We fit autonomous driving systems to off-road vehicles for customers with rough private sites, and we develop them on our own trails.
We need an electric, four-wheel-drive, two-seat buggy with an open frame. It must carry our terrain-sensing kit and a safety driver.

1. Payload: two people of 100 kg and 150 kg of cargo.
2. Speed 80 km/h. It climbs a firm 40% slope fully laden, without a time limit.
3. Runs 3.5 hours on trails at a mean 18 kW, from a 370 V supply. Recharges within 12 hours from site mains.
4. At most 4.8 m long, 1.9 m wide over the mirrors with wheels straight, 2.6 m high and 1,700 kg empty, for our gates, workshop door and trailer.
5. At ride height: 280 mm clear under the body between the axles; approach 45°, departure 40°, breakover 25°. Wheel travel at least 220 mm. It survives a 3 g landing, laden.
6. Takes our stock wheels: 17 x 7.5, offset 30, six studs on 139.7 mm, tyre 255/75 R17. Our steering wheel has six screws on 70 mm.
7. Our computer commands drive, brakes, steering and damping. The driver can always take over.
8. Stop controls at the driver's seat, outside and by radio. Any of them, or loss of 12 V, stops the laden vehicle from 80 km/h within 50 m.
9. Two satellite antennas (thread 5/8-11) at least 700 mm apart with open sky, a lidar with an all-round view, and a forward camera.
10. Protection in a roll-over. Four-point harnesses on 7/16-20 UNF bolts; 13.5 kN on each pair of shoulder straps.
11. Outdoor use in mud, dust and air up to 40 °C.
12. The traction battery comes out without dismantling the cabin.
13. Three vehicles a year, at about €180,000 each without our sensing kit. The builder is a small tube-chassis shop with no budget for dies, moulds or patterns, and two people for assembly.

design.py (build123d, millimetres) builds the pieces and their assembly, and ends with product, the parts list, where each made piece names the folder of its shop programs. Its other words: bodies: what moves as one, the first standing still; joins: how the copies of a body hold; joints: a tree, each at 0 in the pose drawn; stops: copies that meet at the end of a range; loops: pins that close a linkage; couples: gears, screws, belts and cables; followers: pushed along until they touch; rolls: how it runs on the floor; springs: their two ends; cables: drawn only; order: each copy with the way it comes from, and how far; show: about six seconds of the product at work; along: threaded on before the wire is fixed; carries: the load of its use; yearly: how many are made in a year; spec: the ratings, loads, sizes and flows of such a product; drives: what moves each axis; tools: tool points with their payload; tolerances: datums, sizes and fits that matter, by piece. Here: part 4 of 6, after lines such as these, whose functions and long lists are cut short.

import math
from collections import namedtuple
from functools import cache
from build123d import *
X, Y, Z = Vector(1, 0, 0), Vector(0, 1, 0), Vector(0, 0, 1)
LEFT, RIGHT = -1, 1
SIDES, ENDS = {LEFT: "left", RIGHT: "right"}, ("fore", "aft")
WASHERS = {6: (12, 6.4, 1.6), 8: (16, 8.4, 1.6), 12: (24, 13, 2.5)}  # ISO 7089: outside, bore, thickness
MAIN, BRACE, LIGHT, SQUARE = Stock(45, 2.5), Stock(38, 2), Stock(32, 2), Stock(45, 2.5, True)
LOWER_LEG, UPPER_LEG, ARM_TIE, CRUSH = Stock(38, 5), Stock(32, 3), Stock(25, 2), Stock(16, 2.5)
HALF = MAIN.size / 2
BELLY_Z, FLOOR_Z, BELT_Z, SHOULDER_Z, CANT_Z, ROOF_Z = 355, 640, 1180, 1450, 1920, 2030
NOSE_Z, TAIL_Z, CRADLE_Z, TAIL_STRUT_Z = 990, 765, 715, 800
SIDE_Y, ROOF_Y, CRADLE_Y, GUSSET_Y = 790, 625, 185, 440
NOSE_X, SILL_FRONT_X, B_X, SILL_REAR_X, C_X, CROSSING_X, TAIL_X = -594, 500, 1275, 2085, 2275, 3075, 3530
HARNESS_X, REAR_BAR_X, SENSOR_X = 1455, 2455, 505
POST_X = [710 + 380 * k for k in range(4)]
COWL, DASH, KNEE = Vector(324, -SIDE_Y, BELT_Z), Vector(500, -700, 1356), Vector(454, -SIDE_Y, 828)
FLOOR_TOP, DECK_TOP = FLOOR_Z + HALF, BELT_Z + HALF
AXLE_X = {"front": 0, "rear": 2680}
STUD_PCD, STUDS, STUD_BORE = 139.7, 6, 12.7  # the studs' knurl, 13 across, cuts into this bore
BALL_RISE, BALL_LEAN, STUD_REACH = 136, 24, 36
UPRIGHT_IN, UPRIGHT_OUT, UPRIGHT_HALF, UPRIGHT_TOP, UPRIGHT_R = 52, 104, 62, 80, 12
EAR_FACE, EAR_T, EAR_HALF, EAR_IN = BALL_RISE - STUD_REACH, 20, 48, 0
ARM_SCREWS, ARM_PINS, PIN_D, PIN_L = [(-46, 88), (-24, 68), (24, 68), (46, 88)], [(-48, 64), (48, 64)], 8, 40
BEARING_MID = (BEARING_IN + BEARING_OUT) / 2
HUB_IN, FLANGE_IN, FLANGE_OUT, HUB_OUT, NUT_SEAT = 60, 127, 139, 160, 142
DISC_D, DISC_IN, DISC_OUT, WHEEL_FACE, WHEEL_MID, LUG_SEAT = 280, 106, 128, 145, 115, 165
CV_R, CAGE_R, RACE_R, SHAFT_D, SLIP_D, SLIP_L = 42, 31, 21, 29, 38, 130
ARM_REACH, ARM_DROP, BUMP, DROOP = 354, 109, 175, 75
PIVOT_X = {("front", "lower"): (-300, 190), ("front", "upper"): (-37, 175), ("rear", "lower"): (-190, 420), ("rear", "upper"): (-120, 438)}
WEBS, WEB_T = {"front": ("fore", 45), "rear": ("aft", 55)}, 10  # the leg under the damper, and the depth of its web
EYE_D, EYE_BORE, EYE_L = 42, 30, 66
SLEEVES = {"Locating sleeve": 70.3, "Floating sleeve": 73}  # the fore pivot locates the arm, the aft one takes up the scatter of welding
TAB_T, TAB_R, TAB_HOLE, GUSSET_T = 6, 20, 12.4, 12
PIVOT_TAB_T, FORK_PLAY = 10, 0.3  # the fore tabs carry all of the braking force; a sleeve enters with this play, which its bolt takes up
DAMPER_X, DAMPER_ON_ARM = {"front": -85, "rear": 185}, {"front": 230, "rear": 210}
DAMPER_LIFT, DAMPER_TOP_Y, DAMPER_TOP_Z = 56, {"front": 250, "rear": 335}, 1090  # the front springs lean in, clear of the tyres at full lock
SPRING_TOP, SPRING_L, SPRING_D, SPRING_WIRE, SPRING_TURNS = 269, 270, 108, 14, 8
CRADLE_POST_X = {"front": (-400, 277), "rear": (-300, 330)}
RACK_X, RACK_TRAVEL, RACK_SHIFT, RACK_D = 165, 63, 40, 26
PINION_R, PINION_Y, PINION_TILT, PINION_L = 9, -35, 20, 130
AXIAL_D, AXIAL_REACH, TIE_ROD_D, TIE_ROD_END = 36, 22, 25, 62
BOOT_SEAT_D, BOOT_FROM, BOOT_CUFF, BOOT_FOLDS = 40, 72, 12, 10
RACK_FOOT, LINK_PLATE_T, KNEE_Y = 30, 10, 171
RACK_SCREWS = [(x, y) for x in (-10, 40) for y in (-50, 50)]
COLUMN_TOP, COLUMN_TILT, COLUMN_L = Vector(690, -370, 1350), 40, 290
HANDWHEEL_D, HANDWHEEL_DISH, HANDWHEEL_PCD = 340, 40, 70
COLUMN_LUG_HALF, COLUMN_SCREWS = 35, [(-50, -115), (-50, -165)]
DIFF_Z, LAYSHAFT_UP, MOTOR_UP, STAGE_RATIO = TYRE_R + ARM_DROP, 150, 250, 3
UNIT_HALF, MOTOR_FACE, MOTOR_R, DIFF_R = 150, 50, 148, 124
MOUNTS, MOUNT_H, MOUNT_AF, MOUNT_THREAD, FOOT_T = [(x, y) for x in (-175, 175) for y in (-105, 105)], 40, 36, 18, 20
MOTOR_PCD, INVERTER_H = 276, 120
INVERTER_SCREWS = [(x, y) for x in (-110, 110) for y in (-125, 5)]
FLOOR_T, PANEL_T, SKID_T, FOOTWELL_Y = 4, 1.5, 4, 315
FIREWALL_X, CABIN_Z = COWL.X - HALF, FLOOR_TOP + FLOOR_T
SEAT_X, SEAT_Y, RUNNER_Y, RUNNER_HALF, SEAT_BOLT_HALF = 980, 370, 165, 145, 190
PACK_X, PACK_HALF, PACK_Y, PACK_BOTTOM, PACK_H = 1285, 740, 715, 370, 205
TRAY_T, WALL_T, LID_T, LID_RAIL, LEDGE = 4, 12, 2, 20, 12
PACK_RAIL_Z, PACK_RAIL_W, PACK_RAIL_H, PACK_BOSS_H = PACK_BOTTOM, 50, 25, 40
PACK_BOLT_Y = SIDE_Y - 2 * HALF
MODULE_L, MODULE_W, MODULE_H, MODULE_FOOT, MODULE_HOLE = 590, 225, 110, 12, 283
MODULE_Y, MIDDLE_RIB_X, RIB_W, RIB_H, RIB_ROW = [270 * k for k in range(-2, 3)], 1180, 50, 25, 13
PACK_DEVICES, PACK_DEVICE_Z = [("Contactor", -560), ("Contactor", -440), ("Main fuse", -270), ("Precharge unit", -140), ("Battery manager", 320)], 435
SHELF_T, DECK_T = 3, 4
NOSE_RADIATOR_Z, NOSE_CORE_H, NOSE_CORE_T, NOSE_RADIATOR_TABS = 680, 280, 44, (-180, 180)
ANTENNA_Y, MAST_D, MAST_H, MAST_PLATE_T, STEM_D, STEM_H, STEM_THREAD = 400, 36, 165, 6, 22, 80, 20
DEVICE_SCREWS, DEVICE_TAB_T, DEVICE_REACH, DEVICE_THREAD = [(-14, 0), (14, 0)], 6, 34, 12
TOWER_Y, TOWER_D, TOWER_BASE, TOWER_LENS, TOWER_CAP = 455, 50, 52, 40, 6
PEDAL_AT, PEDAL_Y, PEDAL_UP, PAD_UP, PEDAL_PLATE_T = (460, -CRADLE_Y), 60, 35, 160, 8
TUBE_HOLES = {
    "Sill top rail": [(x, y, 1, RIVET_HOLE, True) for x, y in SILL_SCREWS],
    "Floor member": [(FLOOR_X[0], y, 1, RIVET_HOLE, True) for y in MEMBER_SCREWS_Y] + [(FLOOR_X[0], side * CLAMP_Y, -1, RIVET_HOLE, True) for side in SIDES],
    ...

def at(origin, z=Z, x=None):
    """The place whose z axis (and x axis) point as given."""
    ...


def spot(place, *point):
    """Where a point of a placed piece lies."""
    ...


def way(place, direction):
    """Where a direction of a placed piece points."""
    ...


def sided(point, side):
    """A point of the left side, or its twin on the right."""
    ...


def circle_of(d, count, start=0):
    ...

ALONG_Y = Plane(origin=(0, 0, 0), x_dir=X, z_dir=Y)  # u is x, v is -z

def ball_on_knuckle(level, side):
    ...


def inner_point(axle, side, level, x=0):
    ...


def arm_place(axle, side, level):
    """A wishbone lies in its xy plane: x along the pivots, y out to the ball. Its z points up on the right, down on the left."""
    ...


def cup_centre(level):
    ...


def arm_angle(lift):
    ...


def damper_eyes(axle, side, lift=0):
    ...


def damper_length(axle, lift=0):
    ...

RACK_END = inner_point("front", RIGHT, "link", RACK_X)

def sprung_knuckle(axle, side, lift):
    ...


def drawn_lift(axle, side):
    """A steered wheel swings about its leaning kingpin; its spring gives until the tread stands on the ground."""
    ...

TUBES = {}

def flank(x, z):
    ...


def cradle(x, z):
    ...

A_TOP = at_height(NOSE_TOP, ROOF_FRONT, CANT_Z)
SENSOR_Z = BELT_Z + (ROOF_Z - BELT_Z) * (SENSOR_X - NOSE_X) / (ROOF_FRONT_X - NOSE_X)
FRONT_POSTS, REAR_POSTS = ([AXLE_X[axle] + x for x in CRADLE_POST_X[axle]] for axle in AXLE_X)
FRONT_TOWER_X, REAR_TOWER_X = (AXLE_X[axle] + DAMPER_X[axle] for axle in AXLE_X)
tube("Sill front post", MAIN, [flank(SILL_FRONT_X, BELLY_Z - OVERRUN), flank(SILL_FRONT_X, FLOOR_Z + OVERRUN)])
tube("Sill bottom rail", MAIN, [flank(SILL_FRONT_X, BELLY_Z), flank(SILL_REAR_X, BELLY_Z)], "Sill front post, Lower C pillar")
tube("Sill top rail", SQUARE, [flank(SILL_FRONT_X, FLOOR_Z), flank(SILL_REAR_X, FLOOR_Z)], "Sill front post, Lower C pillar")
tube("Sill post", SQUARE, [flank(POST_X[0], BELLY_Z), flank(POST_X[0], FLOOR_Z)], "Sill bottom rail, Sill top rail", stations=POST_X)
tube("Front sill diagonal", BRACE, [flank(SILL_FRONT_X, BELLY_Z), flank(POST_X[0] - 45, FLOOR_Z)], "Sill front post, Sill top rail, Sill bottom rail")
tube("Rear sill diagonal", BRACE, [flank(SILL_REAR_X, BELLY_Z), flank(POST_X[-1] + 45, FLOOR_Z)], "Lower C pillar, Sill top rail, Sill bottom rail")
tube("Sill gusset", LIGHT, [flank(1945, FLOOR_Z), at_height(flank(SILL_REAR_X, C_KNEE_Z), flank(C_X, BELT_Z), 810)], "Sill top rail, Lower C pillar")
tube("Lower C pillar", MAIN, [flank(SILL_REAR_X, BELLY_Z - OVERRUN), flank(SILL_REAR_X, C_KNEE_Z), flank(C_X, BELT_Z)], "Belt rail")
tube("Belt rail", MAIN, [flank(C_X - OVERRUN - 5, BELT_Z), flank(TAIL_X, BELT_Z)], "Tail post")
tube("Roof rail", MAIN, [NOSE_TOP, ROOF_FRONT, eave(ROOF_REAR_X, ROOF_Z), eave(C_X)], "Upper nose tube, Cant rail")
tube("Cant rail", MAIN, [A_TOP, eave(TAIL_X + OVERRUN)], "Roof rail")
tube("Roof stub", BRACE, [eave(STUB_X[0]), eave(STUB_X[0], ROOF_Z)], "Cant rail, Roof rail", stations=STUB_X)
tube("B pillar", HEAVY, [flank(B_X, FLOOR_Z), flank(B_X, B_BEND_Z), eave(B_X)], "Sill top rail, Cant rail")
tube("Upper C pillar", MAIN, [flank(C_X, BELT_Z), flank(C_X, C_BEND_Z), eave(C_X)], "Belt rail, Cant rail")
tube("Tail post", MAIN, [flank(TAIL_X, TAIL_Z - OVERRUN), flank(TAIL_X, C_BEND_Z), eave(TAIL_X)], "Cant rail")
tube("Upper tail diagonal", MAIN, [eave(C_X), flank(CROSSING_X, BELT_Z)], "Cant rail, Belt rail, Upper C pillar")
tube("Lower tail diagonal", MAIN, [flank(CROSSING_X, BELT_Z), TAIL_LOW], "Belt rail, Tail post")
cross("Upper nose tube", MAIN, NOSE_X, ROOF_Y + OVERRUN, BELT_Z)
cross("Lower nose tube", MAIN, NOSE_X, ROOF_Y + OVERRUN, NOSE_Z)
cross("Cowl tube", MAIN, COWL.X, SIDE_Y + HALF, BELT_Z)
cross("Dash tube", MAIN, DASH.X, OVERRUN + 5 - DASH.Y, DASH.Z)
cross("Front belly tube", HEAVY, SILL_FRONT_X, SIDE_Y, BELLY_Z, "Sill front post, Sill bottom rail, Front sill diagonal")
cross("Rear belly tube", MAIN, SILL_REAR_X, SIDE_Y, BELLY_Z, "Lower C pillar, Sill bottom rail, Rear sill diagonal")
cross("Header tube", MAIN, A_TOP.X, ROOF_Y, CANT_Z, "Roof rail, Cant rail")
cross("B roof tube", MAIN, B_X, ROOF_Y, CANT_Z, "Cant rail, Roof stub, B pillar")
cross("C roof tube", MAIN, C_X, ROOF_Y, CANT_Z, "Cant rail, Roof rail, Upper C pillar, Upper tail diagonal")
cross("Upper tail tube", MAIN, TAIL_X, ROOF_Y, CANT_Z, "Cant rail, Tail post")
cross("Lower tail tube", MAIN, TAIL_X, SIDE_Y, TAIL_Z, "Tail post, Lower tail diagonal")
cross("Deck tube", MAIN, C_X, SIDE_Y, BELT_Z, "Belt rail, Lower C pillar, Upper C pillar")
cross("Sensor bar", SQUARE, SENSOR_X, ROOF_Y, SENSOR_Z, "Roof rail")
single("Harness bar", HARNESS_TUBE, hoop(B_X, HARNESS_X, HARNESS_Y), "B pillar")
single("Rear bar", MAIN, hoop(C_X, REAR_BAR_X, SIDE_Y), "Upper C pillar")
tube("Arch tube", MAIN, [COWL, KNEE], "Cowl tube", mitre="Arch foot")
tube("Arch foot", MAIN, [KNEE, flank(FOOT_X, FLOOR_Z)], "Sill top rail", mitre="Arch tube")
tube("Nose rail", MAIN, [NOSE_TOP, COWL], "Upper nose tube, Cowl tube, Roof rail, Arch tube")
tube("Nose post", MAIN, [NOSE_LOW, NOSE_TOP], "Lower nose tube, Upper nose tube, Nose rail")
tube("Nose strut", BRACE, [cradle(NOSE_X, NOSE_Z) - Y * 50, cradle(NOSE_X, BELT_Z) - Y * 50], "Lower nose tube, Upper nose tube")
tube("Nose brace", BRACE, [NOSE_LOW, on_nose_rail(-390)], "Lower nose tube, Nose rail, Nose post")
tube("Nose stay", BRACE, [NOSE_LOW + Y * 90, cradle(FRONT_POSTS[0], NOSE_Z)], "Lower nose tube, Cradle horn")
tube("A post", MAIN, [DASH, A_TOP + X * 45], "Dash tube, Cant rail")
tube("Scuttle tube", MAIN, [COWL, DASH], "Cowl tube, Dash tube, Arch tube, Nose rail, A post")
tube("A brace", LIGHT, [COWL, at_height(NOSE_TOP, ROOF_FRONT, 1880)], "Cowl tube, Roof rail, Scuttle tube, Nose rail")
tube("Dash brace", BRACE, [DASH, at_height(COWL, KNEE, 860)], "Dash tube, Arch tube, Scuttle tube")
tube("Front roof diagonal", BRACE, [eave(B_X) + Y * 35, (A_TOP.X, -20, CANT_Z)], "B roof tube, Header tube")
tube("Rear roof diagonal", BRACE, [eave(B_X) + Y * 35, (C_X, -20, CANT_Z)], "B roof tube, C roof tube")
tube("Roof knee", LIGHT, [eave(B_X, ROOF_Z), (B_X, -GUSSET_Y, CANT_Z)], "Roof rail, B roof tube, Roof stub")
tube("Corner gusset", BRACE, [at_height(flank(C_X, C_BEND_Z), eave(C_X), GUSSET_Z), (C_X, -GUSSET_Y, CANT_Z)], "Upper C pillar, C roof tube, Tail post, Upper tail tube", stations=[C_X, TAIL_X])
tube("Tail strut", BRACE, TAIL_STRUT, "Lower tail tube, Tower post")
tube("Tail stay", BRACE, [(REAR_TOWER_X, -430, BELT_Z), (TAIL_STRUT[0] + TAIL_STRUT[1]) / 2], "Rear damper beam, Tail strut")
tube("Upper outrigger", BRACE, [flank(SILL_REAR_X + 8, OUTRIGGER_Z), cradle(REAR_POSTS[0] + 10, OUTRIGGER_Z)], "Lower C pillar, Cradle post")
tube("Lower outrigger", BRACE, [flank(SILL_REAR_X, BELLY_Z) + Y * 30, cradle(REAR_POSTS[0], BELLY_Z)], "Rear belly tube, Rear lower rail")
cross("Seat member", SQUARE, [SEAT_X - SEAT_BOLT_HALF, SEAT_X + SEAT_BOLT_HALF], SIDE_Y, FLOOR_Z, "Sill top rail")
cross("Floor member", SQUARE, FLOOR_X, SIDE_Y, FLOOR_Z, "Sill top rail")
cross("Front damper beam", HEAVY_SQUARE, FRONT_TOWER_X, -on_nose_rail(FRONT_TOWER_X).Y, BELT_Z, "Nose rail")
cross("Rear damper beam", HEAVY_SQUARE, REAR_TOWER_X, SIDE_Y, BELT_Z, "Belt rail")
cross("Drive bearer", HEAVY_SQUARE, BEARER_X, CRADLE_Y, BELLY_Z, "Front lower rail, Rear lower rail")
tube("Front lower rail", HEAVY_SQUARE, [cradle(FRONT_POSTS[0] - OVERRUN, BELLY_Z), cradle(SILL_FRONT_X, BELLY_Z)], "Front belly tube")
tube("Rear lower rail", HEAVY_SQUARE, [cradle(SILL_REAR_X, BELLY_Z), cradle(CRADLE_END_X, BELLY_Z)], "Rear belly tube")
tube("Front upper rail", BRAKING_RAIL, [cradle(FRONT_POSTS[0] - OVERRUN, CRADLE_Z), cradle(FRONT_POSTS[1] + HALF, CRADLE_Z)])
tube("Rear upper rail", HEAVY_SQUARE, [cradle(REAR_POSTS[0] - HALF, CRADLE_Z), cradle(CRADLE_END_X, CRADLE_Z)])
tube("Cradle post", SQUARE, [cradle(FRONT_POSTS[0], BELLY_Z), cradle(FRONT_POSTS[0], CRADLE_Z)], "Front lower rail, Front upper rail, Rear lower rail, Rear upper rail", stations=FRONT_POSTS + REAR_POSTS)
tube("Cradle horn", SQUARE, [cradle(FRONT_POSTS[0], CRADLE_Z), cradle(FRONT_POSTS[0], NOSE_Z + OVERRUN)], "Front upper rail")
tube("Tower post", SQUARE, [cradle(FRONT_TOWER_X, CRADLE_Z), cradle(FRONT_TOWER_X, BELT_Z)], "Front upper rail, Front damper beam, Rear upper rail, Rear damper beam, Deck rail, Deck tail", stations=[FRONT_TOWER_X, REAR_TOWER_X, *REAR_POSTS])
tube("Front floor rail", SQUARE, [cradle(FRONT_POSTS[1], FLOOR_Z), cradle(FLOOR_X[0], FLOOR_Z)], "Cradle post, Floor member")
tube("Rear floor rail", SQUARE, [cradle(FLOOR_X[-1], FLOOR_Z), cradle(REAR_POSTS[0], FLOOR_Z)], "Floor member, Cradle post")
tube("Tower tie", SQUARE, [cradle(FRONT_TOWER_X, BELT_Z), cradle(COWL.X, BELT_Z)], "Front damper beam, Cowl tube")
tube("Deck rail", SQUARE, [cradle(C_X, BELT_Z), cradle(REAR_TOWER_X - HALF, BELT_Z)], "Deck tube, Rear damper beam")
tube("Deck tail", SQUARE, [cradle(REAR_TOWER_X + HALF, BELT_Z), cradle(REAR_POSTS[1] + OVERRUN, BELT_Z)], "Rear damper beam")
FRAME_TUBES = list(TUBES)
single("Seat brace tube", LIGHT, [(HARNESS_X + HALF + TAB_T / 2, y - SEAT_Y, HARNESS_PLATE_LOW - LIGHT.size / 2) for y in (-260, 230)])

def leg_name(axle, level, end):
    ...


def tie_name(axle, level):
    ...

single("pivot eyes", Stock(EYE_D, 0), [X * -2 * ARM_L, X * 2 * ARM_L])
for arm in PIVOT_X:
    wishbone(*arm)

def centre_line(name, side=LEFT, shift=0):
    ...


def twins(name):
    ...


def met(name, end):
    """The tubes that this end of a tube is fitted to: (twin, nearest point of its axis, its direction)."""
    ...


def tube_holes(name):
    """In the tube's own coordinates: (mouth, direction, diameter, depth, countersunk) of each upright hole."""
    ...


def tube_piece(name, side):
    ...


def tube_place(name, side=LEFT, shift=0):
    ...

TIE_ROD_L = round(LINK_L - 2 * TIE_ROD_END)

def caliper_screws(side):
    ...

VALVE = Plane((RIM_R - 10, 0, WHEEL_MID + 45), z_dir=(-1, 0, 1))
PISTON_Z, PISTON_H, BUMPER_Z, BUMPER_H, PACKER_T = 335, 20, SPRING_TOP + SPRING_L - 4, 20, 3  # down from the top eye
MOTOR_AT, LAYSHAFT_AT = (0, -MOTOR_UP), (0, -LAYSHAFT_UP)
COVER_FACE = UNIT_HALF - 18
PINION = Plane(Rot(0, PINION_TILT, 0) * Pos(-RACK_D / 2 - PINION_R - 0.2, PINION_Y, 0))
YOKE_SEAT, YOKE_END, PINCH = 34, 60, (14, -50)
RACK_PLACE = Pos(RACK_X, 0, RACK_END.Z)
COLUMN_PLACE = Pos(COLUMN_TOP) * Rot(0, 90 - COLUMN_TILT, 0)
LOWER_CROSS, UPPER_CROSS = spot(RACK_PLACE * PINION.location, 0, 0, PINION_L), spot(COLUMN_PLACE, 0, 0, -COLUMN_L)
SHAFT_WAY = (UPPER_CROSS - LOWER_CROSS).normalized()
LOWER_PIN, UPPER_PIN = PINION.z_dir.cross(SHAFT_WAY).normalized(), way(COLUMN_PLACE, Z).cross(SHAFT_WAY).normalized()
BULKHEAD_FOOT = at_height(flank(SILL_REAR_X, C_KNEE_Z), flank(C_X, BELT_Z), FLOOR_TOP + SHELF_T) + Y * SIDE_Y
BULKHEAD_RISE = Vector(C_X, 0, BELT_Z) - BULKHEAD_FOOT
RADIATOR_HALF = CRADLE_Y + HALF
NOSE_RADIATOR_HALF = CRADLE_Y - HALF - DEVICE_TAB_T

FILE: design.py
# ---------------------------------------------------------------- copies, joints and the order of assembly

BUTTON_SCREW = {length: f"Button screw M6x{length}, nylon patch" for length in (12, 16, 20, 45)}
LOCKED_BOLT = {size: f"Bolt {size}, thread lock" for size in ("M10x25", "M10x35", "M10x60", "M12x50")}
CASE_SCREW = "Cap screw M4x10, nylon patch"
PLACES, BODIES = {}, {"frame": []}
JOINS, JOINTS, LOOPS, COUPLES, FOLLOWERS, STOPS, SPRINGS, DRIVES, WHEELS, CABLES, ORDER = ([] for _ in range(11))


def copy(piece, place, body="frame"):
    """Places a copy and gives its name."""
    PLACES.setdefault(piece, []).append(place)
    name = f"{piece}-{len(PLACES[piece])}"
    BODIES.setdefault(body, []).append(name)
    return name


def join(how, name, *others):
    JOINS.extend([name, other, how] for other in others if [other, name, how] not in JOINS and [name, other, how] not in JOINS)
    return name


def put(steps, copies, *moves):
    """A step of the order; the moves lead from the copies' place outward."""
    step, moves = {"put": [copies] if isinstance(copies, str) else list(copies)}, [Vector(m) for m in moves]
    if len(moves) == 1:
        step |= {"from": list(moves[0].normalized()), "travel": moves[0].length}
    elif moves:
        step["path"] = [list(m) for m in moves]
    steps.append(step)
    return copies


def put_group(steps, name, inner, *moves):
    steps.append({"group": name, "steps": inner})
    put(steps, "@" + name, *moves)


def fasten(steps, piece, place, centres=((0, 0),), z=0, body="frame", travel=40, then=()):
    """Screws or nuts that bear on the plane z of a place, and come from above it."""
    return put(steps, [copy(piece, place * Pos(u, v, z), body) for u, v in centres], way(place, Z * travel), *then)


def washered(steps, bolt, d, place, centres, z, **moves):
    """Bolts with a washer under each head."""
    fasten(steps, f"Washer M{d}", place, centres, z, **moves)
    fasten(steps, bolt, place, centres, z + WASHERS[d][2], **moves)


def joint(name, kind, on, point, axis, **more):
    """A joint that moves the body of the same name."""
    JOINTS.append({"name": name, "type": kind, "on": on, "moves": name, "at": list(Vector(point)), "axis": list(axis), **more})
    return name


def loop(first, second, point, axis, **more):
    LOOPS.append({"between": [first, second], "at": list(point), "axis": list(axis), **more})


def trunnions(first, second, centre, axis, reach):
    """A cross or cage turns on a pin at each end."""
    for end in (-1, 1):
        loop(first, second, centre + axis * end * reach, axis)


def pivot_bolt(steps, length, centre, grip, body="frame", sense=1, then=((), ())):
    fasten(steps, f"Bolt M12x{length}", at(centre, X * -sense), z=grip / 2, body=body, travel=length + 1, then=then[0])
    fasten(steps, "Lock nut M12", at(centre, X * sense), z=grip / 2, body=body, travel=length - grip + 1, then=then[1])


UNDER = Rot(180, 0, 0)
TUBE_COPIES = {twin: copy(tube_piece(*twin[:2]), tube_place(*twin)) for name in FRAME_TUBES for twin in twins(name)}

def frame_tube(name, side=LEFT, station=0):
    return TUBE_COPIES[name, side, TUBES[name].shifts[station]]


def weld_on(piece, place, onto, *moves, steps=ORDER, body="frame"):
    return put(steps, join("weld", copy(piece, place, body), *onto), *moves)


# The tubes in the order in which they go into the jig, each with its way out on the left side
SIDE_ORDER = [
    ("Sill bottom rail",),
    ("Sill post", (0, 0, 50)),
    ("Front sill diagonal", (0, 0, 300)),
    ("Rear sill diagonal", (0, 0, 300)),
    ("Sill top rail", (0, 0, 50)),
    ("Sill front post", (0, 0, 350)),
    ("Lower C pillar", (0, 0, 350)),
    ("Sill gusset", (0, 0, 550)),
    ("Belt rail", (0, 0, 50)),
    ("Lower tail diagonal", (0, 0, -50)),
    ("Tail post", (0, 0, 500)),
    ("Upper C pillar", (0, 0, 50)),
    ("B pillar", (0, 0, 50)),
    ("Upper tail diagonal", (30, 0, 0), (0, 0, 800)),
    ("Cant rail", (-2350, 0, 0)),
    ("Roof stub", (0, 0, 50)),
    ("Arch foot", (0, 0, 1300)),
    ("Arch tube", (0, 0, 1150)),
    ("Scuttle tube", (0, 0, 800)),
    ("A post", (30, 0, 0), (0, 0, -1650)),
    ("Dash brace", (30, 0, 0), (0, -150, 0)),
    ("A brace", (0, 0, 800)),
    ("Roof rail", (0, 0, 900)),
    ("Nose rail", (0, 0, -550)),
    ("Nose post", (0, 0, -50)),
    ("Nose brace", (0, 0, -200)),
]
FRAME_ORDER = [
    ("Front belly tube",),
    ("Front lower rail", (0, -650, 0)),
    ("Rear belly tube", (0, 0, 50)),
    ("Rear lower rail", (0, -650, 0)),
    ("Drive bearer", (0, 0, 100)),
    ("Cradle post", (0, 0, 50)),
    ("Front floor rail", (0, 0, 100)),
    ("Rear floor rail", (0, 0, 100)),
    ("Floor member", (0, 0, 100)),
    ("Seat member", (0, 0, 50)),
    ("Front upper rail", (0, 0, 50)),
    ("Rear upper rail", (0, 0, 50)),
    ("Tower post", (0, 0, 50)),
    ("Cradle horn", (0, 0, 50)),
    ("Front damper beam", (0, 0, 50)),
    ("Rear damper beam", (0, 0, 50)),
    ("Tower tie", (0, 0, 100)),
    ("Deck rail", (0, 0, 100)),
    ("Deck tail", (0, 0, 100)),
    ("Deck tube", (0, -1000, 0)),
    ("Cowl tube", (0, -1050, 0)),
    ("Lower outrigger", (0, -600, 0)),
    ("Upper outrigger", (0, -600, 0)),
    ("Tail stay", (0, -400, 0)),
    ("Tail strut", (20, 0, -20), (0, 0, -500)),
    ("Nose stay", (0, 0, 100)),
    ("B roof tube", (0, 0, 50)),
    ("Front roof diagonal", (0, -650, 0)),
    ("Rear roof diagonal", (0, -650, 0)),
    ("Header tube", (0, -1250, 0)),
    ("C roof tube", (0, -1250, 0)),
    ("Sensor bar", (0, 0, 50)),
    ("Upper tail tube", (0, 0, 50)),
    ("Lower tail tube", (0, -1550, 0)),
    ("side frame", (0, -250, 0)),
    ("Upper nose tube", (0, -1500, 0)),
    ("Nose strut", (0, 0, -850)),
    ("Lower nose tube", (0, -1500, 0)),
    ("Dash tube", (0, -1600, 0)),
    ("Harness bar", (30, 0, 0), (0, -1650, 0)),
    ("Rear bar", (30, 0, 0), (0, -1650, 0)),
    ("Roof knee", (0, 30, 0), (0, 0, 150)),
    ("Corner gusset", (0, 0, -250), (1350, 0, 0)),
]
# Tubes that share a node, but lie on opposite sides of the tube that runs through it
PARTED = {"B roof tube": ["Roof stub", "B pillar"], "C roof tube": ["Roof rail", "Upper tail diagonal"], "Scuttle tube": ["Arch tube", "Nose rail"], "A brace": ["Nose rail"]}


def weld_frame():
    for twin, name in TUBE_COPIES.items():
        line = centre_line(*twin)
        others = [other for end in (line[0], line[-1]) for other, _, _ in met(twin[0], end) if other[0] not in PARTED.get(twin[0], [])]
        join("weld", name, *[TUBE_COPIES[other] for other in others])  # TIG
    for name, *moves in FRAME_ORDER:
        if name == "side frame":
            for side in SIDES:
                steps = []
                for member, *path in SIDE_ORDER:
                    put(steps, [TUBE_COPIES[twin] for twin in twins(member) if twin[1] == side], *[sided(m, side) for m in path])
                put_group(ORDER, f"{SIDES[side]} side frame", steps, *[sided(m, side) for m in moves])
        else:
            for side in TUBES[name].sides:
                put(ORDER, [TUBE_COPIES[twin] for twin in twins(name) if twin[1] == side], *[sided(m, side) for m in moves])


def weld_crush_sleeves():
    """Where a bolt passes through a square tube, a sleeve keeps the walls apart."""
    for name in ("Seat member", "Drive bearer"):
        for twin in twins(name):
            sleeves = [copy("Crush sleeve", tube_place(*twin) * at(mouth + along * HALF, along)) for mouth, along, _, _, sunk in tube_holes(name) if not sunk]
            put(ORDER, [join("weld", sleeve, TUBE_COPIES[twin]) for sleeve in sleeves], Z * -100)


def weld_suspension_tabs():
    """Each pair of tabs is welded with a spacer bolted between them."""
    for (axle, level), stations in PIVOT_X.items():
        for side in SIDES:
            rail = frame_tube(f"{axle.capitalize()} {level} rail", side)
            places = [at(inner_point(axle, side, level, x + s * (gap + FORK_PLAY + PIVOT_TAB_T) / 2), X * side, Y * side) * Pos(0, 0, -PIVOT_TAB_T / 2)
                      for x, gap in zip(stations, SLEEVES.values()) for s in (-1, 1)]
            put(ORDER, [join("weld", copy(f"{level.capitalize()} pivot tab", place), rail) for place in places], Y * side * 120)
    for k, axle in enumerate(AXLE_X):
        places = [at(damper_eyes(axle, side)[0] + X * s * HALF, X * s, Y * s) for side in SIDES for s in (-1, 1)]
        put(ORDER, [join("weld", copy("Upper damper tab", place), frame_tube(f"{axle.capitalize()} damper beam")) for place in places], Z * -150)
        posts = [frame_tube("Cradle post", side, 2 * k + 1) for side in SIDES]
        shelf = weld_on(("Rack shelf", "Toe shelf")[k], Pos(AXLE_X[axle] + RACK_X, 0, RACK_END.Z - RACK_FOOT - LINK_PLATE_T), posts, X * -20, Y * 1100)
        for side, post in zip(SIDES, posts):
            corner = (AXLE_X[axle] + CRADLE_POST_X[axle][1] - HALF, side * KNEE_Y - TAB_T / 2, RACK_END.Z - RACK_FOOT - LINK_PLATE_T)
            weld_on("Shelf knee", at(corner, Y, -X), [shelf, post], Y * side * 200)
    for side in SIDES:
        weld_on("Rail doubler", at((FRONT_TOWER_X, side * (CRADLE_Y + HALF), CRADLE_Z), Y * side, X), [frame_tube("Front upper rail", side)], Y * side * 100)
    weld_on("Toe bar", Pos(AXLE_X["rear"], 0, 0) * RACK_PLACE, [shelf], Y * 1100)


def fit_drive_unit(axle):
    """Reducer, motor, inverter and mounts are built aside and lowered onto the bearers."""
    centre, steps = Vector(AXLE_X[axle], 0, DIFF_Z), []
    unit = at(centre, Y, X)
    motor, lay = unit * Pos(*MOTOR_AT), unit * Pos(*LAYSHAFT_AT)
    diff_body = joint(f"{axle} differential", "hinge", "frame", centre, -Y)
    lay_body = joint(f"{axle} layshaft", "hinge", "frame", lay.position, -Y)
    rotor_body = joint(f"{axle} rotor", "hinge", "frame", motor.position, -Y)
    diff, layshaft, pinion = copy("Differential", unit, diff_body), copy("Layshaft", lay, lay_body), copy("Input pinion", motor, rotor_body)
    gears = {}
    for side in SIDES:
        output = joint(f"{axle} {SIDES[side]} output", "hinge", "frame", centre + Y * side * UNIT_HALF, -Y)
        gears[side] = copy("Side gear", at(centre, Y * side, X), output)
    # the differential drives both outputs and turns at their mean, as in straight running
    COUPLES.append({"follows": diff_body, "drive": f"{axle} left output", "ratio": 1, "between": [diff, gears[LEFT]], "unit": True})
    COUPLES.append({"follows": f"{axle} right output", "drive": diff_body, "ratio": 1, "between": [gears[RIGHT], diff], "unit": True})
    COUPLES.append({"follows": lay_body, "drive": diff_body, "ratio": -STAGE_RATIO, "between": [layshaft, diff], "unit": True})
    COUPLES.append({"follows": rotor_body, "drive": lay_body, "ratio": -STAGE_RATIO, "between": [pinion, layshaft], "unit": True})
    bearings = [copy("Reducer ball bearing", shaft * Pos(0, 0, z)) for shaft, z in ((lay, MOTOR_FACE + 2), (lay, COVER_FACE), (motor, COVER_FACE))]
    bearings += [copy("Reducer taper bearing", unit * Pos(0, 0, z)) for z in (-100, COVER_FACE - 6)]
    put(steps, [copy("Reducer case", unit), copy("Reducer cover", unit), diff, layshaft, pinion, *gears.values(), *bearings])
    stator, rotor = copy("Motor stator", motor), copy("Motor rotor", motor, rotor_body)
    put(steps, [copy("Motor housing", motor), stator, rotor, copy("Motor resolver", motor), *[copy("Motor bearing", motor * Pos(0, 0, z)) for z in (-130, 30)]], Y * -300)
    fasten(steps, "Cap screw M8x25", motor * UNDER, circle_of(MOTOR_PCD, 6), 12 - MOTOR_FACE)
    inverter = inverter_place(axle)
    put(steps, copy("Inverter", inverter), Z * 100)
    fasten(steps, "Cap screw M8x25", inverter, INVERTER_SCREWS, 12)
    bearers = Pos(AXLE_X[axle], 0, BELLY_Z)
    put(steps, [copy("Drive mount", bearers * Pos(x, y, HALF)) for x, y in MOUNTS], Z * -60)
    fasten(steps, LOCKED_BOLT["M10x35"], bearers, MOUNTS, HALF + MOUNT_H + FOOT_T)
    put_group(ORDER, f"{axle} drive unit", steps, *DRIVE_UNIT_WAY[axle])
    fasten(ORDER, LOCKED_BOLT["M10x60"], bearers * UNDER, MOUNTS, HALF, travel=70)
    # each half-shaft takes half of this torque, and 2900 N m at most when the other wheel slips; the brake unit works the axle's calipers
    DRIVES.append({"joint": diff_body, "by": [stator, rotor], "rated": 1900, "peak": 4350, "speed": 3130, "brake": True})
    return gears


DRIVE_UNIT_WAY = {"front": [Z * 10, X * -340, Z * 1700], "rear": [Z * 10, X * -70, Z * 330, X * 25, Z * 520, X * 500, Z * 900]}


def inverter_place(axle):
    return Pos(AXLE_X[axle], 0, DIFF_Z + MOTOR_UP + MOTOR_R + 6)


def fit_wishbone(axle, side, level, knuckle, upright_body, bush):
    """A wishbone is welded with plugs in its cup and eyes; then its bushes and ball joint are pressed in."""
    body, arm, steps = f"{axle} {SIDES[side]} {level} arm", drawn_arm(axle, side, level), []
    stud_side = 1 if level == "lower" else -1
    cup_place = arm * at(cup_centre(level), Z * side * stud_side)
    cup, legs = put(steps, copy("Ball joint cup", cup_place, body)), []
    for end in ENDS:
        name = leg_name(axle, level, end)
        outward = (TUBES[name].points[-2] - TUBES[name].points[-1]).normalized()
        legs.append(weld_on(name, arm * tube_place(name), [cup] + legs * (leg_name(axle, level, "fore") in TUBES[name].fits), way(arm, outward * 120), steps=steps, body=body))
    weld_on(tie_name(axle, level), arm * tube_place(tie_name(axle, level)), legs, way(arm, Y * -150), steps=steps, body=body)
    eye_places = [arm * at(X * x, X) for x in PIVOT_X[axle, level]]
    eyes = [weld_on("Pivot eye", place, [leg], way(arm, Y * -60), steps=steps, body=body) for place, leg in zip(eye_places, legs)]
    if level == "lower":
        up = way(arm, Z * side * 60)
        gusset_place = arm * Pos(0, 0, side * (LOWER_LEG.size + GUSSET_T) / 2 - GUSSET_T / 2)
        gusset = weld_on(f"{axle.capitalize()} arm gusset", gusset_place, legs, up, steps=steps, body=body)
        eye, ball = TUBES[leg_name(axle, level, WEBS[axle][0])].points
        web_place = arm * at(ball - Z * (side * LOWER_LEG.size / 2), (eye - ball).cross(Z * side), eye - ball) * Pos(0, 0, -WEB_T / 2)
        weld_on(f"{axle.capitalize()} arm web", web_place, [legs[ENDS.index(WEBS[axle][0])]], -up, steps=steps, body=body)
        for s in (-1, 1):
            tab_place = arm * at((DAMPER_X[axle] + s * HALF, DAMPER_ON_ARM[axle], side * DAMPER_LIFT), X * s, Y * s * side)
            weld_on("Lower damper tab", tab_place, [gusset], up, steps=steps, body=body)
    for place, eye, sleeve in zip(eye_places, eyes, SLEEVES):
        for end in (place, place * UNDER):
            put(steps, join("press", copy("Pivot bush", end * Pos(0, 0, EYE_L / 2), body), eye), way(end, Z * 35))
        put(steps, copy(sleeve, place), X * 80)
    housing = join("press", copy("Ball joint housing", cup_place, body), cup)
    stud_place = knuckle * at(ball_on_knuckle(level, side), Y * stud_side, X)
    put(steps, [housing, join("press", copy("Ball stud", stud_place, upright_body), bush)], way(cup_place, Z * 60))
    put(steps, join("snap", copy("Ball joint circlip", cup_place, body), cup), way(cup_place, Z * 13), (way(stud_place, Z) - way(cup_place, Z)) * 24 + way(cup_place, Z * 2), way(stud_place, Z * 100))
    return body, steps, stud_place


def build_knuckle(axle, side, knuckle, upright_body, wheel_body):
    """Upright, bearing, hub, steering arm, disc and caliper."""
    steps, hub_steps, bushes, out = [], [], {}, way(knuckle, Z)
    upright_copy = put(steps, copy(f"Upright {SIDES[side]}", knuckle, upright_body))
    outer, inner = copy("Wheel bearing outer", knuckle, upright_body), copy("Wheel bearing inner", knuckle, wheel_body)
    put(steps, [join("press", outer, upright_copy), inner], out * 80)
    put(steps, join("snap", copy("Bearing circlip", knuckle, upright_body), upright_copy), out * 40)
    hub = put(hub_steps, join("press", copy("Hub", knuckle, wheel_body), inner))
    put(hub_steps, [join("press", copy("Wheel stud", knuckle * Pos(u, v), wheel_body), hub) for u, v in circle_of(STUD_PCD, STUDS)], out * -80)
    put_group(steps, f"{wheel_body} hub", hub_steps, out * 80)
    top = knuckle * at((0, UPRIGHT_TOP + EAR_T / 2, 0), Y * side, X * -side) * Pos(0, 0, -EAR_T / 2)
    arm = put(steps, copy("Steering arm", top, upright_body), way(knuckle, Y * 60))
    for level, sense, ear in (("lower", 1, upright_copy), ("upper", -1, arm), ("link", 1, arm)):
        seat = knuckle * at(ball_on_knuckle(level, side), Y * sense, X) * Pos(0, 0, STUD_REACH)
        bushes[level] = put(steps, join("press", copy("Taper bush", seat, upright_body), ear), way(seat, Z * -40))
    pins = [copy("Spring pin", knuckle * at((x, EAR_FACE, z), Y, X), upright_body) for x, z in ARM_PINS]  # they carry the steering moment
    put(steps, [join("press", pin, arm, upright_copy) for pin in pins], way(knuckle, Y * 50))
    fasten(steps, "Cap screw M12x40", knuckle * ALONG_Y.location, [(x, -z) for x, z in ARM_SCREWS], EAR_FACE, upright_body, 50)
    put(steps, copy("Brake disc", knuckle, wheel_body), out * 100)
    put(steps, copy("Brake caliper" if axle == "front" else "Parking caliper", caliper_place(knuckle, side), upright_body), way(knuckle, X * -side * 100))
    fasten(steps, "Cap screw M12x40", knuckle * UNDER, caliper_screws(side), -UPRIGHT_IN, upright_body, 45)
    return steps, bushes


def caliper_place(knuckle, side):
    return knuckle * Rot(0, 0, 180 * (side == RIGHT))


def fit_half_shaft(steps, axle, side, knuckle, side_gear):
    """Each joint's cage rocks about one axis in its bell, and the shaft about the other in the cage."""
    corner = f"{axle} {SIDES[side]}"
    inner, outer = inner_point(axle, side, "shaft"), knuckle.position
    along, stub = (outer - inner).normalized(), at(inner, Y * -side, X)
    pin = along.cross(X)
    bell_pin = pin.cross(way(knuckle, Z)).normalized()
    # neither joint plunges: the shaft's slip spline takes up the scatter of the welded frame
    inner_cage = joint(f"{corner} inner cage", "hinge", f"{corner} output", inner, X)
    shaft = joint(f"{corner} half-shaft", "hinge", inner_cage, inner, pin)
    outer_cage = joint(f"{corner} outer cage", "hinge", shaft, outer, pin)
    trunnions(outer_cage, f"{corner} wheel", outer, bell_pin, CAGE_R)
    parts = [copy("Inner CV joint", stub, f"{corner} output"), join("snap", copy("Shaft circlip", stub, f"{corner} output"), side_gear), copy("Outer CV joint", knuckle, f"{corner} wheel"),
             copy("CV cage", at(inner, -along), inner_cage), copy("CV cage", at(outer, bell_pin.cross(pin)), outer_cage),
             copy("Half-shaft", at(inner, along), shaft), copy("CV boot", at(inner, along), shaft), copy("CV boot", at(outer, -along), shaft)]
    put(steps, parts, way(knuckle, Z * -250))
    fasten(steps, "Axle nut", knuckle, z=NUT_SEAT, body=f"{corner} wheel")


def fit_link(axle, side, knuckle, upright_body, bush):
    """A tie rod from the rack, or a toe link from the toe bar."""
    carrier, steps, end_steps = "rack" if axle == "front" else "frame", [], []
    inner = inner_point(axle, side, "link", RACK_X) + Y * RACK_SHIFT * (axle == "front")
    outer = spot(knuckle, ball_on_knuckle("link", side))
    along, stud_way = (outer - inner).normalized(), way(knuckle, Y)
    body = joint(f"{axle} {SIDES[side]} link", "ball", carrier, inner, along)
    loop(body, upright_body, outer, stud_way, type="ball")
    rod, stud_place = at(inner, along), knuckle * at(ball_on_knuckle("link", side), Y, X)
    put(steps, [copy("Inner joint housing", at(inner, Y * side), carrier), copy("Inner joint pin", rod, body)])
    for piece, z in (("Jam nut M16", TIE_ROD_END - 8), ("Tie rod", TIE_ROD_END)):
        put(steps, copy(piece, rod * Pos(0, 0, z), body), along * 100)
    put(end_steps, [copy("Track rod end", at(outer, stud_way - along * stud_way.dot(along), -along), body), join("press", copy("Track rod stud", stud_place, upright_body), bush)])
    put(end_steps, copy("Jam nut M16", rod * Pos(0, 0, TIE_ROD_END + TIE_ROD_L), body), along * -50)
    put_group(steps, f"{body} end", end_steps, along * 100)
    return body, steps, stud_place


def damper_place(axle, side):
    top, foot = damper_eyes(axle, side, drawn_lift(axle, side))
    return at(top, top - foot, X * (-side if axle == "front" else side))


def arm_range(axle, side):
    return [arm_angle(lift) - arm_angle(drawn_lift(axle, side)) for lift in (-DROOP, BUMP)]


def fit_coil_over(steps, axle, side):
    corner, place, lift = f"{axle} {SIDES[side]}", damper_place(axle, side), drawn_lift(axle, side)
    arm, (top, foot), slid = f"{corner} lower arm", damper_eyes(axle, side, lift), place * Pos(0, 0, damper_length(axle) - damper_length(axle, lift))
    rod = joint(f"{corner} damper rod", "hinge", arm, foot, X)
    body = joint(f"{corner} damper", "slide", rod, spot(place, 0, 0, -PISTON_Z), way(place, -Z))
    loop("frame", body, top, X)
    cylinder, piston = copy(f"{axle.capitalize()} damper body", place, body), copy(f"{axle.capitalize()} damper rod", slid, rod)
    spring, bumper = copy("Coil spring", slid * Pos(0, 0, -SPRING_TOP - SPRING_L), body), copy("Bump stop", slid, rod)
    packer = join("snap", copy("Bump stop packer", slid * Rot(0, 0, 180 * (axle == "front")), rod), piston)
    SPRINGS.append({"copy": spring, "from": [rod, list(spot(slid, 0, 0, -SPRING_TOP - SPRING_L))], "to": [body, list(spot(slid, 0, 0, -SPRING_TOP))]})
    STOPS.extend({"joint": arm, "at": angle, "between": [stop, cylinder]} for angle, stop in zip(arm_range(axle, side), (piston, packer)))
    put(steps, [cylinder, piston, spring, bumper, copy("Spring adjuster", slid, body)], way(place, Z * 500))
    put(steps, packer, way(place, Y * (-100 if axle == "front" else 100)), X * -500)
    pivot_bolt(steps, 75, foot, 2 * (HALF + TAB_T), arm)


def drawn_knuckle(axle, side):
    return sprung_knuckle(axle, side, drawn_lift(axle, side))


def drawn_arm(axle, side, level):
    return arm_place(axle, side, level) * Rot(side * arm_angle(drawn_lift(axle, side)), 0, 0)


def fit_corner(axle, side, side_gear):
    """A corner is built on the bench and slid onto the frame from the side."""
    corner, knuckle = f"{axle} {SIDES[side]}", drawn_knuckle(axle, side)
    out, balls = way(knuckle, Z), [spot(knuckle, ball_on_knuckle(level, side)) for level in ("lower", "upper")]
    kingpin = (balls[1] - balls[0]).normalized()
    # the wheel's load moves the arm against its coil spring
    lower = joint(f"{corner} lower arm", "hinge", "frame", inner_point(axle, side, "lower", PIVOT_X[axle, "lower"][0]), X * side, range=arm_range(axle, side), holds_by="load")
    upper = joint(f"{corner} upper arm", "hinge", "frame", inner_point(axle, side, "upper", PIVOT_X[axle, "upper"][0]), X * side)
    upright_body = joint(f"{corner} upright", "ball", lower, balls[0], kingpin)
    loop(upper, upright_body, balls[1], kingpin, type="ball")
    wheel = joint(f"{corner} wheel", "hinge", upright_body, spot(knuckle, 0, 0, BEARING_MID), out * -side)
    steps, bushes = build_knuckle(axle, side, knuckle, upright_body, wheel)

    def hang(body, inner_steps, stud):
        put_group(steps, body, inner_steps, way(stud, Z * -45), X * 700 if body.endswith("link") else way(stud, Z * -200))
        fasten(steps, "Stud lock nut", stud, z=STUD_REACH + EAR_T, body=upright_body, travel=21, then=[way(knuckle, X * side * (500 if "lower" in body else -500))])

    hang(*fit_wishbone(axle, side, "upper", knuckle, upright_body, bushes["upper"]))
    fit_half_shaft(steps, axle, side, knuckle, side_gear)
    hang(*fit_wishbone(axle, side, "lower", knuckle, upright_body, bushes["lower"]))
    hang(*fit_link(axle, side, knuckle, upright_body, bushes["link"]))
    fit_coil_over(steps, axle, side)
    put_group(ORDER, f"{corner} corner", steps, Y * side * 800)
    pivot_bolt(ORDER, 75, damper_eyes(axle, side)[0], 2 * (HALF + TAB_T))
    for level in ("lower", "upper"):
        for x, gap, end in sorted(zip(PIVOT_X[axle, level], SLEEVES.values(), ENDS), reverse=True):
            under, ahead, behind = [Z * -50, X * -355, Y * side * 800], [X * -160, Y * side * 800], [Z * -55, Y * side * 60, X * 1200]
            ways = {("front", "upper", "fore"): (ahead, under), ("front", "upper", "aft"): (under, ()), ("rear", "upper", "fore"): (behind, behind), ("rear", "upper", "aft"): ((), behind)}
            pivot_bolt(ORDER, 110, inner_point(axle, side, level, x), gap + FORK_PLAY + 2 * PIVOT_TAB_T, sense=1 if axle == "front" else -1, then=ways.get((axle, level, end), ((), ())))


def fit_wheel(axle, side):
    knuckle, wheel, steps = drawn_knuckle(axle, side), f"{axle} {SIDES[side]} wheel", []
    rim, _ = put(steps, [copy("Wheel", knuckle, wheel), copy("Tyre valve", knuckle * VALVE.location, wheel)])
    tyre = put(steps, join("press", copy("Tyre", knuckle, wheel), rim), way(knuckle, Z * 300))  # levered over the flange and seated by air
    put_group(ORDER, wheel, steps, way(knuckle, Z * 300))
    fasten(ORDER, "Wheel nut", knuckle, circle_of(STUD_PCD, STUDS), LUG_SEAT, wheel, 80)
    WHEELS.append([wheel, tyre])


RACK_PER_DEGREE = math.radians(PINION_R)
LOCK = [round((end - RACK_SHIFT) / RACK_PER_DEGREE) for end in (1 - RACK_TRAVEL, RACK_TRAVEL - 1)]


def fit_rack():
    pinion_place = at(spot(RACK_PLACE, PINION.origin), PINION.z_dir, LOWER_PIN.cross(PINION.z_dir))
    joint("pinion", "hinge", "frame", pinion_place.position, PINION.z_dir)
    joint("rack", "slide", "frame", RACK_PLACE.position, Y)
    housing, bar, pinion = copy("Rack housing", RACK_PLACE), copy("Rack bar", RACK_PLACE * Pos(0, RACK_SHIFT), "rack"), copy("Rack pinion", pinion_place, "pinion")
    COUPLES.append({"follows": "rack", "drive": "pinion", "ratio": RACK_PER_DEGREE, "between": [bar, pinion], "unit": True})
    boots = [copy(f"Rack boot {name}", RACK_PLACE * at((0, 0, 0), Y * side), "rack") for side, name in SIDES.items()]
    for side, boot in zip(SIDES, boots):  # the bellows stretch from end to end
        SPRINGS.append({"copy": boot, "from": ["frame", list(spot(RACK_PLACE, Y * side * BOOT_FROM))], "to": ["rack", list(spot(RACK_PLACE, Y * (side * RACK_END.Y + RACK_SHIFT)))]})
    put(ORDER, [housing, bar, pinion, *boots], X * -350, Y * -1100)
    fasten(ORDER, LOCKED_BOLT["M10x25"], RACK_PLACE * UNDER, RACK_SCREWS, RACK_FOOT + LINK_PLATE_T)


def fit_column():
    """The assisted column and its shaft with two universal joints."""
    up = way(COLUMN_PLACE, Z)
    top_pin, foot_pin = UPPER_PIN.cross(up), LOWER_PIN.cross(PINION.z_dir)
    joint("steering", "hinge", "frame", spot(COLUMN_PLACE, 0, 0, -100), up, range=LOCK)  # the controller stops 1 mm before the inner joints meet the rack's housing
    joint("upper cross", "hinge", "steering", UPPER_CROSS, top_pin)
    joint("steering shaft", "hinge", "upper cross", UPPER_CROSS, UPPER_PIN)
    joint("lower cross", "hinge", "steering shaft", LOWER_CROSS, LOWER_PIN)
    trunnions("lower cross", "pinion", LOWER_CROSS, foot_pin, 18)
    top, yokes = at(COLUMN_TOP, up, top_pin), {"pinion": at(LOWER_CROSS, PINION.z_dir, foot_pin), "steering": at(UPPER_CROSS, -up, top_pin)}
    housing, shaft = copy("Column housing", COLUMN_PLACE), copy("Column shaft", top, "steering")
    put(ORDER, [*[join("clamp", copy("Steering yoke", place, body), stub) for (body, place), stub in zip(yokes.items(), ("Rack pinion-1", shaft))],
                copy("Steering cross", at(LOWER_CROSS, PINION.z_dir, foot_pin), "lower cross"), copy("Steering cross", at(UPPER_CROSS, up, top_pin), "upper cross"),
                copy("Steering shaft", at(LOWER_CROSS, SHAFT_WAY, LOWER_PIN), "steering shaft")], PINION.z_dir * 28, Y * -33, (90, -107, 170), (60, -40, 70), (80, -25, 60), X * 400, Y * -900)
    put(ORDER, [housing, shaft], up * 300)
    for body, place in yokes.items():
        fasten(ORDER, "Cap screw M8x25", place * Plane.XZ.location, [PINCH], 13, body, 30, [X * -40] * (body == "pinion"))
    for side in SIDES:
        put(ORDER, [copy("Cap screw M8x25", COLUMN_PLACE * at((x, side * (COLUMN_LUG_HALF + TAB_T), z), Y * side)) for x, z in COLUMN_SCREWS], Y * side * 40)
    put(ORDER, [copy(piece, top * Rot(0, 0, 60), "steering") for piece in ("Steering wheel", "Steering spokes")], up * 100)
    fasten(ORDER, BUTTON_SCREW[16], top, circle_of(HANDWHEEL_PCD, 6), 4, "steering")
    DRIVES.append({"joint": "steering", "by": [housing, shaft], "rated": 45, "peak": 80, "speed": 540})


# Small devices on tabs: piece, tube, point of its axis, the way the device faces, the way the tab points, whether the tube lies on the device's side
A_POST_WAY = (TUBES["A post"].points[1] - DASH).normalized()
MIRROR_OUT = X.cross(A_POST_WAY).normalized()
DEVICES = {
    "display": ("Display", frame_tube("Dash tube"), (DASH.X, -SEAT_Y, DASH.Z), X, Z, False),
    "dash stop": ("Stop station", frame_tube("Dash tube"), (DASH.X, -60, DASH.Z), X, -Z, False),
    "rear stop": ("Stop station", frame_tube("Rear bar"), flank(2332, SHOULDER_Z), -Y, -Z, True),
    "main isolator": ("Isolator", frame_tube("Belt rail"), flank(2335, BELT_Z), -Y, -Z, True),
    "auxiliary isolator": ("Isolator", frame_tube("Deck rail"), cradle(2328, BELT_Z), -Y, Z, False),
    "side mirror": ("Side mirror", frame_tube("A post"), DASH + A_POST_WAY * 160, A_POST_WAY.cross(MIRROR_OUT), MIRROR_OUT, False),
    "camera": ("Stereo camera", frame_tube("Header tube"), (A_TOP.X, 0, CANT_Z), -X, -Z, False),
    "inside mirror": ("Inside mirror", frame_tube("Header tube"), (A_TOP.X, -100, CANT_Z), -Z, X, False),
    "radio": ("Radio", frame_tube("C roof tube"), (C_X, -480, CANT_Z), X, Z, False),
    "receiver": ("Remote stop receiver", frame_tube("Rear bar"), (REAR_BAR_X, -450, SHOULDER_Z), X, Z, False),
    "left tower": ("Signal tower base", frame_tube("Upper tail tube"), (TAIL_X, -TOWER_Y, CANT_Z), X, Z, False),
    "right tower": ("Signal tower base", frame_tube("Upper tail tube"), (TAIL_X, TOWER_Y, CANT_Z), X, Z, False),
    "overflow tank": ("Coolant tank", frame_tube("Belt rail"), flank(2520, BELT_Z), Y, -Z, False),
    "header tank": ("Coolant tank", frame_tube("Rear bar"), (REAR_BAR_X, 270, SHOULDER_Z), X, -Z, False),
    "pump": ("Coolant pump", frame_tube("Tower post", LEFT, 3), cradle(REAR_POSTS[1], 1125), X, -Y, False),
    "front pump": ("Coolant pump", frame_tube("Tower post", RIGHT), (FRONT_TOWER_X, CRADLE_Y, 900), -X, Y, False),
    "battery pump": ("Coolant pump", frame_tube("Cradle post", RIGHT, 1), (FRONT_POSTS[1], CRADLE_Y, 460), X, Y, False),
    "drive tank": ("Coolant tank", frame_tube("Upper nose tube"), (NOSE_X, 150, BELT_Z), X, -Z, False),
    "battery tank": ("Coolant tank", frame_tube("Upper nose tube"), (NOSE_X, 45, BELT_Z), X, -Z, False),
    "parking switch": ("Parking switch", frame_tube("Dash tube"), (DASH.X, 20, DASH.Z), X, -Z, False),
}


def device_place(name):
    _, _, point, facing, reach, beside = DEVICES[name]
    return at(Vector(point) + reach * DEVICE_REACH + facing * (-HALF if beside else HALF + DEVICE_TAB_T), facing, reach.cross(facing))


def sensor_place(y):
    return Pos(SENSOR_X, y, SENSOR_Z + HALF + DEVICE_TAB_T)


# Earth bosses on the frame: x is the way the strap leaves
EARTHS = {
    **{f"{axle} drive": (at((AXLE_X[axle] + DAMPER_X[axle] - HALF, CRADLE_Y, 1000), -X, -Y), frame_tube("Tower post", RIGHT, k)) for k, axle in enumerate(AXLE_X)},
    **{f"{name} box": (Pos(2150, side * 420, FLOOR_TOP + SHELF_T), "Rear shelf-1") for side, name in SIDES.items()},
    "minus": (at((REAR_POSTS[0] - HALF, CRADLE_Y, 880), -X, -Y), frame_tube("Tower post", RIGHT, 2)),
    "battery": (at((2150, CRADLE_Y, FLOOR_Z - HALF), -Z, -X), frame_tube("Rear floor rail", RIGHT)),
}
PACK_EARTH = at((PACK_X + PACK_HALF, CRADLE_Y, 480), X, Z)

NOSE_RADIATOR_PLACE = at((FRONT_POSTS[0] + DEVICE_REACH + NOSE_CORE_T / 2, 0, NOSE_RADIATOR_Z), X, Z)


def weld_brackets():
    for name, (_, onto, _, facing, reach, _) in DEVICES.items():
        weld_on("Device tab", device_place(name) * Pos(0, 0, -DEVICE_TAB_T), [onto], reach * 100)
    for side in SIDES:
        weld_on("Column tab", COLUMN_PLACE * Plane.XZ.offset(side * (COLUMN_LUG_HALF + TAB_T / 2) - TAB_T / 2).location, [frame_tube("Dash tube")], way(COLUMN_PLACE, X * 200))
        bracket = Plane.XZ.offset(-side * (RADIATOR_HALF + DEVICE_TAB_T / 2) - DEVICE_TAB_T / 2).location
        weld_on("Radiator bracket", bracket, [frame_tube("Tower post", side, 3)], X * 600)
        for post, up in zip(("Cradle post", "Cradle horn"), NOSE_RADIATOR_TABS):
            place = at((FRONT_POSTS[0] + DEVICE_REACH, side * NOSE_RADIATOR_HALF, NOSE_RADIATOR_Z + up), Y * side, Z * side)
            weld_on("Device tab", place, [frame_tube(post, side)], X * 100)
        hanger = weld_on("Harness plate", at((HARNESS_X + HALF, side * SEAT_Y, 0), X, Z), [frame_tube("Harness bar")], X * 300)
        if side == LEFT:
            weld_on("Seat brace tube", tube_place("Seat brace tube"), [hanger], Z * -300)
        weld_on("Antenna base", sensor_place(side * ANTENNA_Y) * Pos(0, 0, -DEVICE_TAB_T), [frame_tube("Sensor bar")], Z * 100)
        bosses_at = [at((x, side * PACK_BOLT_Y, PACK_RAIL_Z + PACK_RAIL_H + PACK_BOSS_H), -Z, Y) for x in POST_X]
        put(ORDER, [join("weld", copy("Battery boss", place), frame_tube("Sill post", side, k)) for k, place in enumerate(bosses_at)], Y * -side * 100)
    for side, turn in ((RIGHT, Location()), (LEFT, UNDER)):
        weld_on("Pedal plate", Pos(*PEDAL_AT, FLOOR_TOP - PEDAL_PLATE_T / 2) * turn * Pos(0, 0, -PEDAL_PLATE_T / 2), [frame_tube("Front floor rail")], Z * -100, Y * side * 100)
    weld_on("Lidar base", sensor_place(0) * Pos(0, 0, -DEVICE_TAB_T), [frame_tube("Sensor bar")], Z * 100)
    weld_on("Nose tray", Pos(0, 0, DECK_TOP), [frame_tube("Tower tie", side) for side in SIDES], Z * 100)
    ribs = [weld_on("Shelf rib", at((REAR_POSTS[0] + HALF + TAB_T / 2, side * (CRADLE_Y - HALF), FLOOR_TOP), X * side, Y * side) * Pos(0, 0, -TAB_T / 2),
                    [frame_tube("Cradle post", side, 2)], Y * side * 400) for side in SIDES]
    shelf = weld_on("Rear shelf", Pos(0, 0, FLOOR_TOP), [*ribs, *[frame_tube(name, side) for name in ("Rear floor rail", "Upper outrigger") for side in SIDES]], X * -500, Z * 500)
    for place, onto in EARTHS.values():
        weld_on("Earth boss", place, [onto], way(place, Z * 40))
    pillars = [frame_tube("Lower C pillar", side) for side in SIDES]
    weld_on("Rear bulkhead", at(BULKHEAD_FOOT, BULKHEAD_RISE.cross(Y), BULKHEAD_RISE), [shelf, frame_tube("Deck tube"), *pillars], X * -300, Z * 50, Y * -1700)


def weld_panels():
    """The thin panels are stitch welded."""
    weld_on("Scuttle panel", at((COWL.X, 0, COWL.Z), (COWL.Z - DASH.Z, 0, DASH.X - COWL.X), (DASH.X - COWL.X, 0, DASH.Z - COWL.Z)), [frame_tube("Cowl tube"), frame_tube("Dash tube")], (100, 0, -100), X * 300, Y * -1600)
    firewall = weld_on("Firewall", at((FIREWALL_X - PANEL_T, 0, 0), X, Z), [frame_tube(name, side) for name in ("Front floor rail", "Tower tie") for side in SIDES], X * 600)
    for side in SIDES:
        wall = weld_on("Footwell side", Plane.XZ.offset(-side * (FOOTWELL_Y + PANEL_T / 2) - PANEL_T / 2).location, [firewall, frame_tube("Floor member")], X * 500, Y * side * 600)
        well = Pos(0, FOOTWELL_Y + PANEL_T if side == RIGHT else HALF - SIDE_Y)
        weld_on("Wheel well", well, [wall, frame_tube("Arch tube", side), frame_tube("Arch foot", side)], Z * 2, X * -340, Y * side * 600)


def open_ends():
    for twin, name in TUBE_COPIES.items():
        line, left = centre_line(*twin), TUBES[twin[0]].points
        for end, inner in ((0, 1), (-1, -2)):
            if not met(twin[0], left[end]):
                yield name, TUBES[twin[0]].stock, line[end], (line[end] - line[inner]).normalized()


def weld_caps():
    for name, stock, end, out in open_ends():
        if stock.square and abs(end.X - FIREWALL_X) > HALF:  # the firewall closes the front upper rails
            weld_on("Tube cap", at(end, out, Y), [name], out * 40)


def plug_tubes():
    for name, stock, end, out in open_ends():
        if stock == MAIN:
            put(ORDER, join("press", copy("Tube plug", at(end, out)), name), out * 40)
    for twin, name in TUBE_COPIES.items():
        for up in (1, -1):
            places = [at(sided((x + twin[2], y, centre_line(*twin)[0].Z + up * HALF), twin[1]), Z * up) for x, y, face, _, sunk in TUBE_HOLES.get(twin[0], []) if sunk and face == up]
            if places:  # rivet nuts are upset behind the wall
                put(ORDER, [join("crimp", copy("Rivet nut", place), name) for place in places], Z * up * 30, *[X * 120] * (name == frame_tube("Floor member")))
    for side, end in zip(SIDES, TUBES["Seat brace tube"].points):
        put(ORDER, join("press", copy("Small tube plug", at(end, Y * side)), "Seat brace tube-1"), Y * side * 40)


def module_place(row, y):
    """Both rows have their poles toward the middle rib."""
    return Pos(MIDDLE_RIB_X + row * (MODULE_HOLE + RIB_ROW), y, PACK_BOTTOM + TRAY_T + RIB_H) * Rot(0, 0, 90 + 90 * row)


def pack_device_place(y):
    return at((PACK_X + PACK_HALF - WALL_T, y, PACK_DEVICE_Z), -X, -Y)
